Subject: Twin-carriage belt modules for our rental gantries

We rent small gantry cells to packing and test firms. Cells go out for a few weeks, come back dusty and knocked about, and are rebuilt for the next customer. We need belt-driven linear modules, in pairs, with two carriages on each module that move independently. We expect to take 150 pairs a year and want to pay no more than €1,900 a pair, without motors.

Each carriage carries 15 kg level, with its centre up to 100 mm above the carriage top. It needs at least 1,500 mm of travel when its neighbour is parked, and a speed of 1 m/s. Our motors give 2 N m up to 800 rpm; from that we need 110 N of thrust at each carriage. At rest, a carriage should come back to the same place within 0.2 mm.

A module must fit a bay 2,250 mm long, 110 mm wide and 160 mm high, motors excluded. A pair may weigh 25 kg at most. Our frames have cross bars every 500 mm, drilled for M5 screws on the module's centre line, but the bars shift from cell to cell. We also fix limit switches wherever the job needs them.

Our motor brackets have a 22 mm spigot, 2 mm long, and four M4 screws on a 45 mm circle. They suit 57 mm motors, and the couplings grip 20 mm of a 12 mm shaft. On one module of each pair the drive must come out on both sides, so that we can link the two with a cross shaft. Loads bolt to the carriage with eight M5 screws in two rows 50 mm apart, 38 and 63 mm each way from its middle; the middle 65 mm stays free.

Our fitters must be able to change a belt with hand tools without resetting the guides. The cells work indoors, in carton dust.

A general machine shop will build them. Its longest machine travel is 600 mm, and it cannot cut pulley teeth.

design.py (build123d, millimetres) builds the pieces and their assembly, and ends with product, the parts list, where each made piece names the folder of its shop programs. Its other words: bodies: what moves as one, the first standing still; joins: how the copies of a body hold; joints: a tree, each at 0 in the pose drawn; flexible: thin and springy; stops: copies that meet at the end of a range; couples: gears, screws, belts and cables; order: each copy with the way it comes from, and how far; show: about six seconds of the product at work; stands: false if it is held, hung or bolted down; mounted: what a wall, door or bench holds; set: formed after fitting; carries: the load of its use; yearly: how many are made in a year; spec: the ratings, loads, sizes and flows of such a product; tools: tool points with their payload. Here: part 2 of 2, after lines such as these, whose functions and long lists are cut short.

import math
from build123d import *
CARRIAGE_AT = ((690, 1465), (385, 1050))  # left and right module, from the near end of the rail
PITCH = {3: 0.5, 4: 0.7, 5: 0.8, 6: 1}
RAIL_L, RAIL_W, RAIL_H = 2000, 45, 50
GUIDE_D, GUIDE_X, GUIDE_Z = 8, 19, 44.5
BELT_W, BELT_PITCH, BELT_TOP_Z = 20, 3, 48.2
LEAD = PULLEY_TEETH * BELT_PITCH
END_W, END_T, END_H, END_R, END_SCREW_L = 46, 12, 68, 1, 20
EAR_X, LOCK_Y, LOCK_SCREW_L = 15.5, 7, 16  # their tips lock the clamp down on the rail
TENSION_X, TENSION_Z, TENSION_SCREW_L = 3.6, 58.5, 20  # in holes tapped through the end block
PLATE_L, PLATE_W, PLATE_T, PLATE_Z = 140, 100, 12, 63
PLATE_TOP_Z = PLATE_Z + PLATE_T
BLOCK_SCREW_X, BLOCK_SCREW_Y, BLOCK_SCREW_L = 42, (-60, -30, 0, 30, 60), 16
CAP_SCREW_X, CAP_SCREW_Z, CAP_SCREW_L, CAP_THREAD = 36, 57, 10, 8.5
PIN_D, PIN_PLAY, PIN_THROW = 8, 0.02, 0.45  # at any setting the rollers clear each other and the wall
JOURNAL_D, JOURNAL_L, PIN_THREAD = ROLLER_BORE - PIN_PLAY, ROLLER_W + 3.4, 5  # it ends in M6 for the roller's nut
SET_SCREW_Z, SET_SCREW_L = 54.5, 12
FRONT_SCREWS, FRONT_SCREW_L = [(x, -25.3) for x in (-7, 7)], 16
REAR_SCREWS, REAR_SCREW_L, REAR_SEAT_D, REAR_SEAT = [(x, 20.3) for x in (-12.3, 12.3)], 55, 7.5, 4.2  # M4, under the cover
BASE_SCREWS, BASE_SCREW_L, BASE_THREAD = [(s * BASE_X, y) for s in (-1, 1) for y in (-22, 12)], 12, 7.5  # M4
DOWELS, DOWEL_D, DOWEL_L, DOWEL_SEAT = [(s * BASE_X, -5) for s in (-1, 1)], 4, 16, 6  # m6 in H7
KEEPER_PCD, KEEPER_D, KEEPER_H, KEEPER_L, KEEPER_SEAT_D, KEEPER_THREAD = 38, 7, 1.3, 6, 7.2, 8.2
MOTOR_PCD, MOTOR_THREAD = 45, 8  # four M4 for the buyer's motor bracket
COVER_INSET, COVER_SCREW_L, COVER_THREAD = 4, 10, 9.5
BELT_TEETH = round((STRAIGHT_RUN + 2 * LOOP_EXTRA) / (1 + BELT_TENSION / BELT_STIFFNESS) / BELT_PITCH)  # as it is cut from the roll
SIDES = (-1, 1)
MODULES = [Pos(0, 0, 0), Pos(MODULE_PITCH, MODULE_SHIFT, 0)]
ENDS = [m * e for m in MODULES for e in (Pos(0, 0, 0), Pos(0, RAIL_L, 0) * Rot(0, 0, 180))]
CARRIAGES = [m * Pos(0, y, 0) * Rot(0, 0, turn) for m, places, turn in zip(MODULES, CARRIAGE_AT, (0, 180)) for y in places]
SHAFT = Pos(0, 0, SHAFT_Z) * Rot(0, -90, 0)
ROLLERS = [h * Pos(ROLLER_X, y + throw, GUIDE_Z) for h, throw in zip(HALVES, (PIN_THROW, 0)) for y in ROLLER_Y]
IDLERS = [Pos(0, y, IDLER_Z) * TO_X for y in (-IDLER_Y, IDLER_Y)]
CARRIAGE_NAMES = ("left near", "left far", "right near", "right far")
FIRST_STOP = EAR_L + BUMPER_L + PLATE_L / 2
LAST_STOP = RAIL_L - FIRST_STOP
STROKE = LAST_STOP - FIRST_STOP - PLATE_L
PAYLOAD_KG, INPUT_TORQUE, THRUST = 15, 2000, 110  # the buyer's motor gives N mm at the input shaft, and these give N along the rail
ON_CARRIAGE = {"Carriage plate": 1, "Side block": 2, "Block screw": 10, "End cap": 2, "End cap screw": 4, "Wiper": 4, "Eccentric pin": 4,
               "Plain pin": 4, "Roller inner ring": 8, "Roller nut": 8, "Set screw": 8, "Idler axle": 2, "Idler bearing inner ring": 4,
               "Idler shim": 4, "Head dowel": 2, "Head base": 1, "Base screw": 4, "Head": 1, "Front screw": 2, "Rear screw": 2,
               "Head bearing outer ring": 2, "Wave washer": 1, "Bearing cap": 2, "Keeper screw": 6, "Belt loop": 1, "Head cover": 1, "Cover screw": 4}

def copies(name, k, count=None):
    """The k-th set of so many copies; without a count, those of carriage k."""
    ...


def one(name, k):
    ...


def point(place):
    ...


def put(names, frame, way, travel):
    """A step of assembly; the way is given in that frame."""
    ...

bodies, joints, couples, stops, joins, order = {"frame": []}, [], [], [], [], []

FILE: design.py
for k, (name, frame) in enumerate(zip(CARRIAGE_NAMES, CARRIAGES)):
    module, far = divmod(k, 2)
    here, there = CARRIAGE_AT[module][far], CARRIAGE_AT[module][1 - far]
    other = k + 1 - 2 * far
    carriage, shaft = f"{name} carriage", f"{name} shaft"
    flanges = copies("Pulley flange", k, 2)
    bodies[carriage] = [c for piece in ON_CARRIAGE for c in copies(piece, k)]
    bodies[shaft] = [one("Input shaft", k), one("Key", k), one("Pulley", k), *flanges, one("Pulley spacer", k), *copies("Head bearing inner ring", k, 2)]

    # Each carriage runs from its own bumpers to its neighbour. Nothing latches it: "after" only parks the neighbour at
    # the other end, and with the neighbour elsewhere the stroke is so much shorter
    low = FIRST_STOP + far * PLATE_L - here
    joints.append({"name": name, "type": "slide", "on": "frame", "moves": carriage, "at": point(frame * Pos(0, 0, GUIDE_Z)), "axis": [0, 1, 0],
                   "range": [low, low + STROKE], "after": {CARRIAGE_NAMES[other]: (FIRST_STOP if far else LAST_STOP) - there}})
    stops.append({"joint": name, "at": low + far * STROKE, "between": [one("Carriage plate", k), copies("Bumper", k, 2)[0]]})
    stops.append({"joint": name, "at": low + (1 - far) * STROKE, "between": [one("Carriage plate", k), one("Carriage plate", other)]})

    joints.append({"name": shaft, "type": "hinge", "on": carriage, "moves": shaft, "at": point(frame * SHAFT), "axis": [1, 0, 0]})
    couples.append({"follows": shaft, "drive": name, "ratio": 360 / LEAD, "between": [one("Pulley", k), one("Belt", module)], "belt": one("Belt loop", k)})

    for i, (place, wheel) in enumerate(zip(ROLLERS, copies("Roller", k, 8))):
        hinge = f"{name} roller {i + 1}"
        bodies[hinge] = [wheel]
        joints.append({"name": hinge, "type": "hinge", "on": carriage, "moves": hinge, "at": point(frame * place), "axis": [0, 0, 1]})
        track = copies("Guide shaft", module, 2)[(frame * place).position.X > frame.position.X]
        couples.append({"follows": hinge, "drive": name, "between": [wheel, track], "friction": True})

    idler_steps = []
    for i, place in enumerate(IDLERS):
        n, hinge = 2 * k + i, f"{name} idler {i + 1}"
        inner, outer = copies("Idler bearing inner ring", n, 2), copies("Idler bearing outer ring", n, 2)
        shims = copies("Idler shim", n, 2)
        bodies[hinge] = [one("Idler", n), *outer]
        joints.append({"name": hinge, "type": "hinge", "on": carriage, "moves": hinge, "at": point(frame * place), "axis": [1, 0, 0]})
        couples.append({"follows": hinge, "drive": name, "between": [one("Idler", n), one("Belt", module)], "friction": True})
        joins += [[c, one("Idler", n), "press"] for c in outer]
        order.append({"group": hinge, "steps": [
            {"put": [one("Idler", n)]},
            put([inner[0], outer[0]], frame, (1, 0, 0), 10),
            put([inner[1], outer[1]], frame, (-1, 0, 0), 10),
            put([one("Idler axle", n)], frame, (1, 0, 0), 45),
            put(shims[:1], frame, (1, 0, 0), 20),
            put(shims[1:], frame, (-1, 0, 0), 20)]})
        idler_steps.append(put([f"@{hinge}"], frame, (1, 0, 0), 15))

    for i, (side, pin) in enumerate((("eccentric", "Eccentric pin"), ("plain", "Plain pin"))):
        n = 2 * k + i
        order.append({"group": f"{name} {side} side", "steps": [
            {"put": [one("Side block", n)]},
            put(copies(pin, k), frame, (0, 0, 1), 30),
            *[put(list(pair), frame, (0, 0, -1), 20) for pair in zip(copies("Roller inner ring", n, 4), copies("Roller", n, 4))],
            put(copies("Roller nut", n, 4), frame, (0, 0, -1), 10)]})

    inner, outer = copies("Head bearing inner ring", k, 2), copies("Head bearing outer ring", k)
    joins += [[c, one("Input shaft", k), "press"] for c in inner]
    joins += [[c, one("Carriage plate", k), "press"] for c in copies("Head dowel", k)] + [[one("Key", k), one("Input shaft", k), "press"]]
    order += [
        # On the bench, one bearing is pressed up to the collar and the other up to the spacer.
        {"group": shaft, "steps": [
            {"put": [one("Input shaft", k)]},
            put([inner[0], outer[0]], frame, (-1, 0, 0), 45),
            put(flanges[:1], frame, (1, 0, 0), 70),
            put([one("Key", k)], frame, (0, 0, 1), 10),
            put([one("Pulley", k)], frame, (1, 0, 0), 70),
            put(flanges[1:], frame, (1, 0, 0), 45),
            put([one("Pulley spacer", k)], frame, (1, 0, 0), 45),
            put([inner[1], outer[1]], frame, (1, 0, 0), 45)]},
        {"group": carriage, "steps": [
            {"put": [f"@{name} eccentric side"]},
            *idler_steps,
            put([f"@{name} plain side"], frame, (1, 0, 0), 15),
            put([one("Carriage plate", k)], frame, (0, 0, 1), 20),
            put(copies("Block screw", k), frame, (0, 0, 1), 25),
            put(copies("Set screw", 2 * k + 1, 4), frame, (1, 0, 0), 15),
            put(copies("Head dowel", k), frame, (0, 0, 1), 10),
            put([one("Head base", k)], frame, (0, 0, 1), 15),
            put(copies("Base screw", k), frame, (0, 0, 1), 15),
            *[step for i, way in enumerate((1, -1)) for step in (
                put(copies("Wiper", 2 * k + i, 2), frame, (0, way, 0), 10),
                put([one("End cap", 2 * k + i)], frame, (0, way, 0), 10),
                put(copies("End cap screw", 2 * k + i, 2), frame, (0, way, 0), 15))]]}]

for m, frame in enumerate(MODULES):
    pair = (2 * m, 2 * m + 1)
    near, far = CARRIAGE_AT[m]
    joins += [[c, one("Rail", m), "crimp"] for c in copies("Guide shaft", m, 2)]
    order += [
        put([one("Rail", m)], frame, (0, 0, 1), 60) if m else {"put": [one("Rail", m)]},
        *[put([c], frame, (s, 0, 0), 15) for c, s in zip(copies("Guide shaft", m, 2), SIDES)],
        put([f"@{CARRIAGE_NAMES[2 * m]} carriage"], frame, (0, -1, 0), near + PLATE_L),
        put([f"@{CARRIAGE_NAMES[2 * m + 1]} carriage"], frame, (0, 1, 0), RAIL_L - far + PLATE_L),
        # The carriages run on with the eccentrics' notches turned outward. A key from below then turns each eccentric
        # until its roller has no play, and only then its set screw goes in and locks it.
        *[put(copies("Set screw", 2 * k, 4), CARRIAGES[k], (-1, 0, 0), 15) for k in pair],
        put([one("Belt jaw", e) for e in pair], frame, (0, 0, 1), 15),
        # The belt is pushed straight along the channel, under the idlers. The heads are still off, and a hook draws a
        # loop of it up between each pair of idlers; the head goes over the loop, and the shaft sideways through it.
        {"put": [one("Belt", m)], "in_place": "threaded"},
        {"put": copies("Belt loop", m, 2), "in_place": "threaded"}]
    for k in pair:
        caps, keepers = copies("Bearing cap", k), copies("Keeper screw", k)
        order += [
            put([one("Head", k)], CARRIAGES[k], (0, 0, 1), 55),
            put(copies("Front screw", k) + copies("Rear screw", k), CARRIAGES[k], (0, 0, 1), 65),
            put([f"@{CARRIAGE_NAMES[k]} shaft"], CARRIAGES[k], (-1, 0, 0), 80),
            put(caps[:1], CARRIAGES[k], (-1, 0, 0), 45),
            put(keepers[:3], CARRIAGES[k], (-1, 0, 0), 15),
            put([one("Wave washer", k)], CARRIAGES[k], (1, 0, 0), 35),
            put(caps[1:], CARRIAGES[k], (1, 0, 0), 45),
            put(keepers[3:], CARRIAGES[k], (1, 0, 0), 15)]
    for e in pair:
        joins += [[c, one("End block", e), "press"] for c in copies("Bumper", e, 2)]
        order += [
            put([one("Belt clamp", e)], ENDS[e], (0, 0, 1), 15),
            put([one("End block", e)], ENDS[e], (0, -1, 0), 30),
            put(copies("End screw", e, 4), ENDS[e], (0, -1, 0), 30),
            put(copies("Tension screw", e, 2), ENDS[e], (0, 1, 0), 25),
            put(copies("Bumper", e, 2), ENDS[e], (0, 1, 0), 10)]
    order += [
        put(copies("Lock screw", m, 4), frame, (0, 0, 1), 20),  # once the belt has its tension
        put(copies("Head cover", m, 2), frame, (0, 0, 1), 20),
        put(copies("Cover screw", m, 8), frame, (0, 0, 1), 20)]

BLACK = "black anodised"
BELT = {"bought": f"timing belt 3GT, {BELT_W} wide, open, {BELT_TEETH * BELT_PITCH} long ({BELT_TEETH} teeth), polyurethane with high-flex steel cords",
        "material": "TPU", "finish": "#4a4a52 rubber", "flexible": True}
ROLLER = {"bought": "track roller SG20, 6 x 24 x 11, gothic groove for an 8 mm shaft, sealed", "material": "bearing steel 100Cr6", "finish": "ground steel"}


def made(folder, material, finish):
    return {"folder": folder, "material": material, "finish": finish}


def pin_thread(throw):
    return [{"male": True, "d": 6, "pitch": PITCH[6], "from": [0, throw, -JOURNAL_L], "to": [0, throw, PIN_THREAD - JOURNAL_L]}]


# every screw and nut goes in with medium threadlocker
def screw(name, finish="stainless steel"):
    return {"bought": name, "finish": finish}


product = {
    "name": "Twin-carriage fixed-belt linear modules, pair",
    "yearly": 150,
    "pieces": {
        "Rail": {**made("rail", "aluminium 6063-T6", "#e2ddd2 anodised"), "set": True},
        "Guide shaft": made("guide_shaft", "hardened shaft steel", "chrome"),
        "End block": made("end_block", "aluminium 6061-T6", BLACK),
        "Bumper": made("bumper", "TPU", "#7fdcf0 plastic"),
        "Belt jaw": made("belt_jaw", "free-cutting steel 11SMnPb30", "blackened steel"),
        "Belt clamp": made("belt_clamp", "aluminium 6061-T6", BLACK),
        "Carriage plate": made("carriage_plate", "aluminium 6061-T6", BLACK),
        "Side block": made("side_block", "aluminium 6063-T6", BLACK),
        "End cap": made("end_cap", "aluminium 6061-T6", BLACK),
        "Wiper": made("wiper", "felt", "grey felt"),
        "Plain pin": {**made("plain_pin", "steel C45", "blackened steel"), "threads": pin_thread(0)},
        "Eccentric pin": {**made("eccentric_pin", "steel C45", "blackened steel"), "threads": pin_thread(PIN_THROW)},
        "Idler": made("idler", "free-cutting steel 11SMnPb30", "blackened steel"),
        "Idler axle": made("idler_axle", "hardened shaft steel", "chrome"),
        "Head base": made("head_base", "free-cutting steel 11SMnPb30", "blackened steel"),
        "Head": made("head", "aluminium 6061-T6", BLACK),
        "Bearing cap": made("bearing_cap", "aluminium 6061-T6", BLACK),
        "Head cover": made("head_cover", "aluminium 6061-T6", BLACK),
        "Input shaft": made("input_shaft", "steel C45", "nickel"),
        "Pulley": made("pulley", "aluminium 6061-T6", "aluminium"),
        "Pulley flange": made("pulley_flange", "stainless steel 304", "stainless steel"),
        "Pulley spacer": made("pulley_spacer", "free-cutting steel 11SMnPb30", "blackened steel"),
        "Belt": {**BELT, "grams": 100},
        "Belt loop": {**BELT, "bought": BELT["bought"] + ": its length in a head", "grams": 8},  # part of the same belt
        "Key": {"bought": "parallel key DIN6885 A 5 x 5 x 16, steel C45", "material": "steel C45", "finish": "bright steel", "grams": 2.9},
        "Roller": {**ROLLER, "grams": 21},
        "Roller inner ring": {**ROLLER, "grams": 5},
        "Head bearing inner ring": {"bought": "BEARING 6001"},
        "Head bearing outer ring": {"bought": "BEARING 6001", "finish": "blackened steel"},
        "Wave washer": {"bought": "wave spring washer for bearing 6001, 27.6 x 23 x 0.3, 40 N", "material": "spring steel", "finish": "bright steel",
                        "grams": 0.43, "flexible": True},
        "Idler bearing inner ring": {"bought": "BEARING 608"},
        "Idler bearing outer ring": {"bought": "BEARING 608"},
        "Idler shim": {"bought": "shim ring 8 x 14 x 1, steel, DIN 988", "material": "steel strip, cold rolled", "finish": "steel", "grams": 0.81},
        "Head dowel": {"bought": f"ISO2338 {DOWEL_D}x{DOWEL_L}"},
        "End screw": screw(f"ISO4762 M5x{END_SCREW_L}"),
        "Tension screw": screw(f"ISO4762 M3x{TENSION_SCREW_L}"),
        "Lock screw": screw(f"ISO4762 M4x{LOCK_SCREW_L}", "blackened steel"),
        "Block screw": screw(f"ISO4762 M5x{BLOCK_SCREW_L}"),
        "End cap screw": screw(f"ISO10642 M3x{CAP_SCREW_L}"),
        "Front screw": screw(f"ISO4762 M5x{FRONT_SCREW_L}"),
        "Rear screw": screw(f"ISO4762 M4x{REAR_SCREW_L}"),
        "Base screw": screw(f"ISO10642 M4x{BASE_SCREW_L}"),
        "Cover screw": screw(f"ISO4762 M5x{COVER_SCREW_L}"),
        "Set screw": screw(f"ISO4026 M4x{SET_SCREW_L}", "blackened steel"),
        "Roller nut": screw("ISO4035 M6"),
        "Keeper screw": {"bought": f"wafer head socket screw M3x{KEEPER_L}, head {KEEPER_D} x {KEEPER_H}", "material": "steel", "finish": "blackened steel", "grams": 0.7,
                         "threads": [{"male": True, "d": 3, "pitch": PITCH[3], "from": [0, 0, 0], "to": [0, 0, -KEEPER_L]}]},
    },
    "bodies": bodies,
    "joins": joins,
    "joints": joints,
    "stops": stops,
    "couples": couples,
    # Sold without motors, switches or wiring: the buyer's motor couples to each input shaft, so there are no drives and no cables.
    "tools": [{"on": one("Carriage plate", k), "at": point(c * Pos(0, 0, PLATE_TOP_Z)), "payload_kg": PAYLOAD_KG} for k, c in enumerate(CARRIAGES)],
    "carries": [{"on": [one("Carriage plate", k)], "newtons": 10 * PAYLOAD_KG} for k in range(len(CARRIAGES))],
    "order": order,
    "show": [
        {"move": {"left near": -540, "right near": -235, "left far": 380, "right far": 800}, "seconds": 1.4},
        {"move": {"left near": 960, "right near": 1265}, "seconds": 1.8},
        {"move": {"left near": -390, "right near": -85, "left far": -970, "right far": -550}, "seconds": 1.8},
        {"move": dict.fromkeys(CARRIAGE_NAMES, 0), "seconds": 1.4}],
    "stands": False,
    "mounted": ["Rail-1", "Rail-2"],
    "spec": {
        "grams": 20800,
        "mates": [[one("Head", k), f"PCD {MOTOR_PCD}"] for k in range(len(CARRIAGES))],
        "work": [{"drive": f"{name} shaft", "by": "motor", "rated": INPUT_TORQUE, "out": name, "travel": STROKE, "newtons": THRUST} for name in CARRIAGE_NAMES]},
}
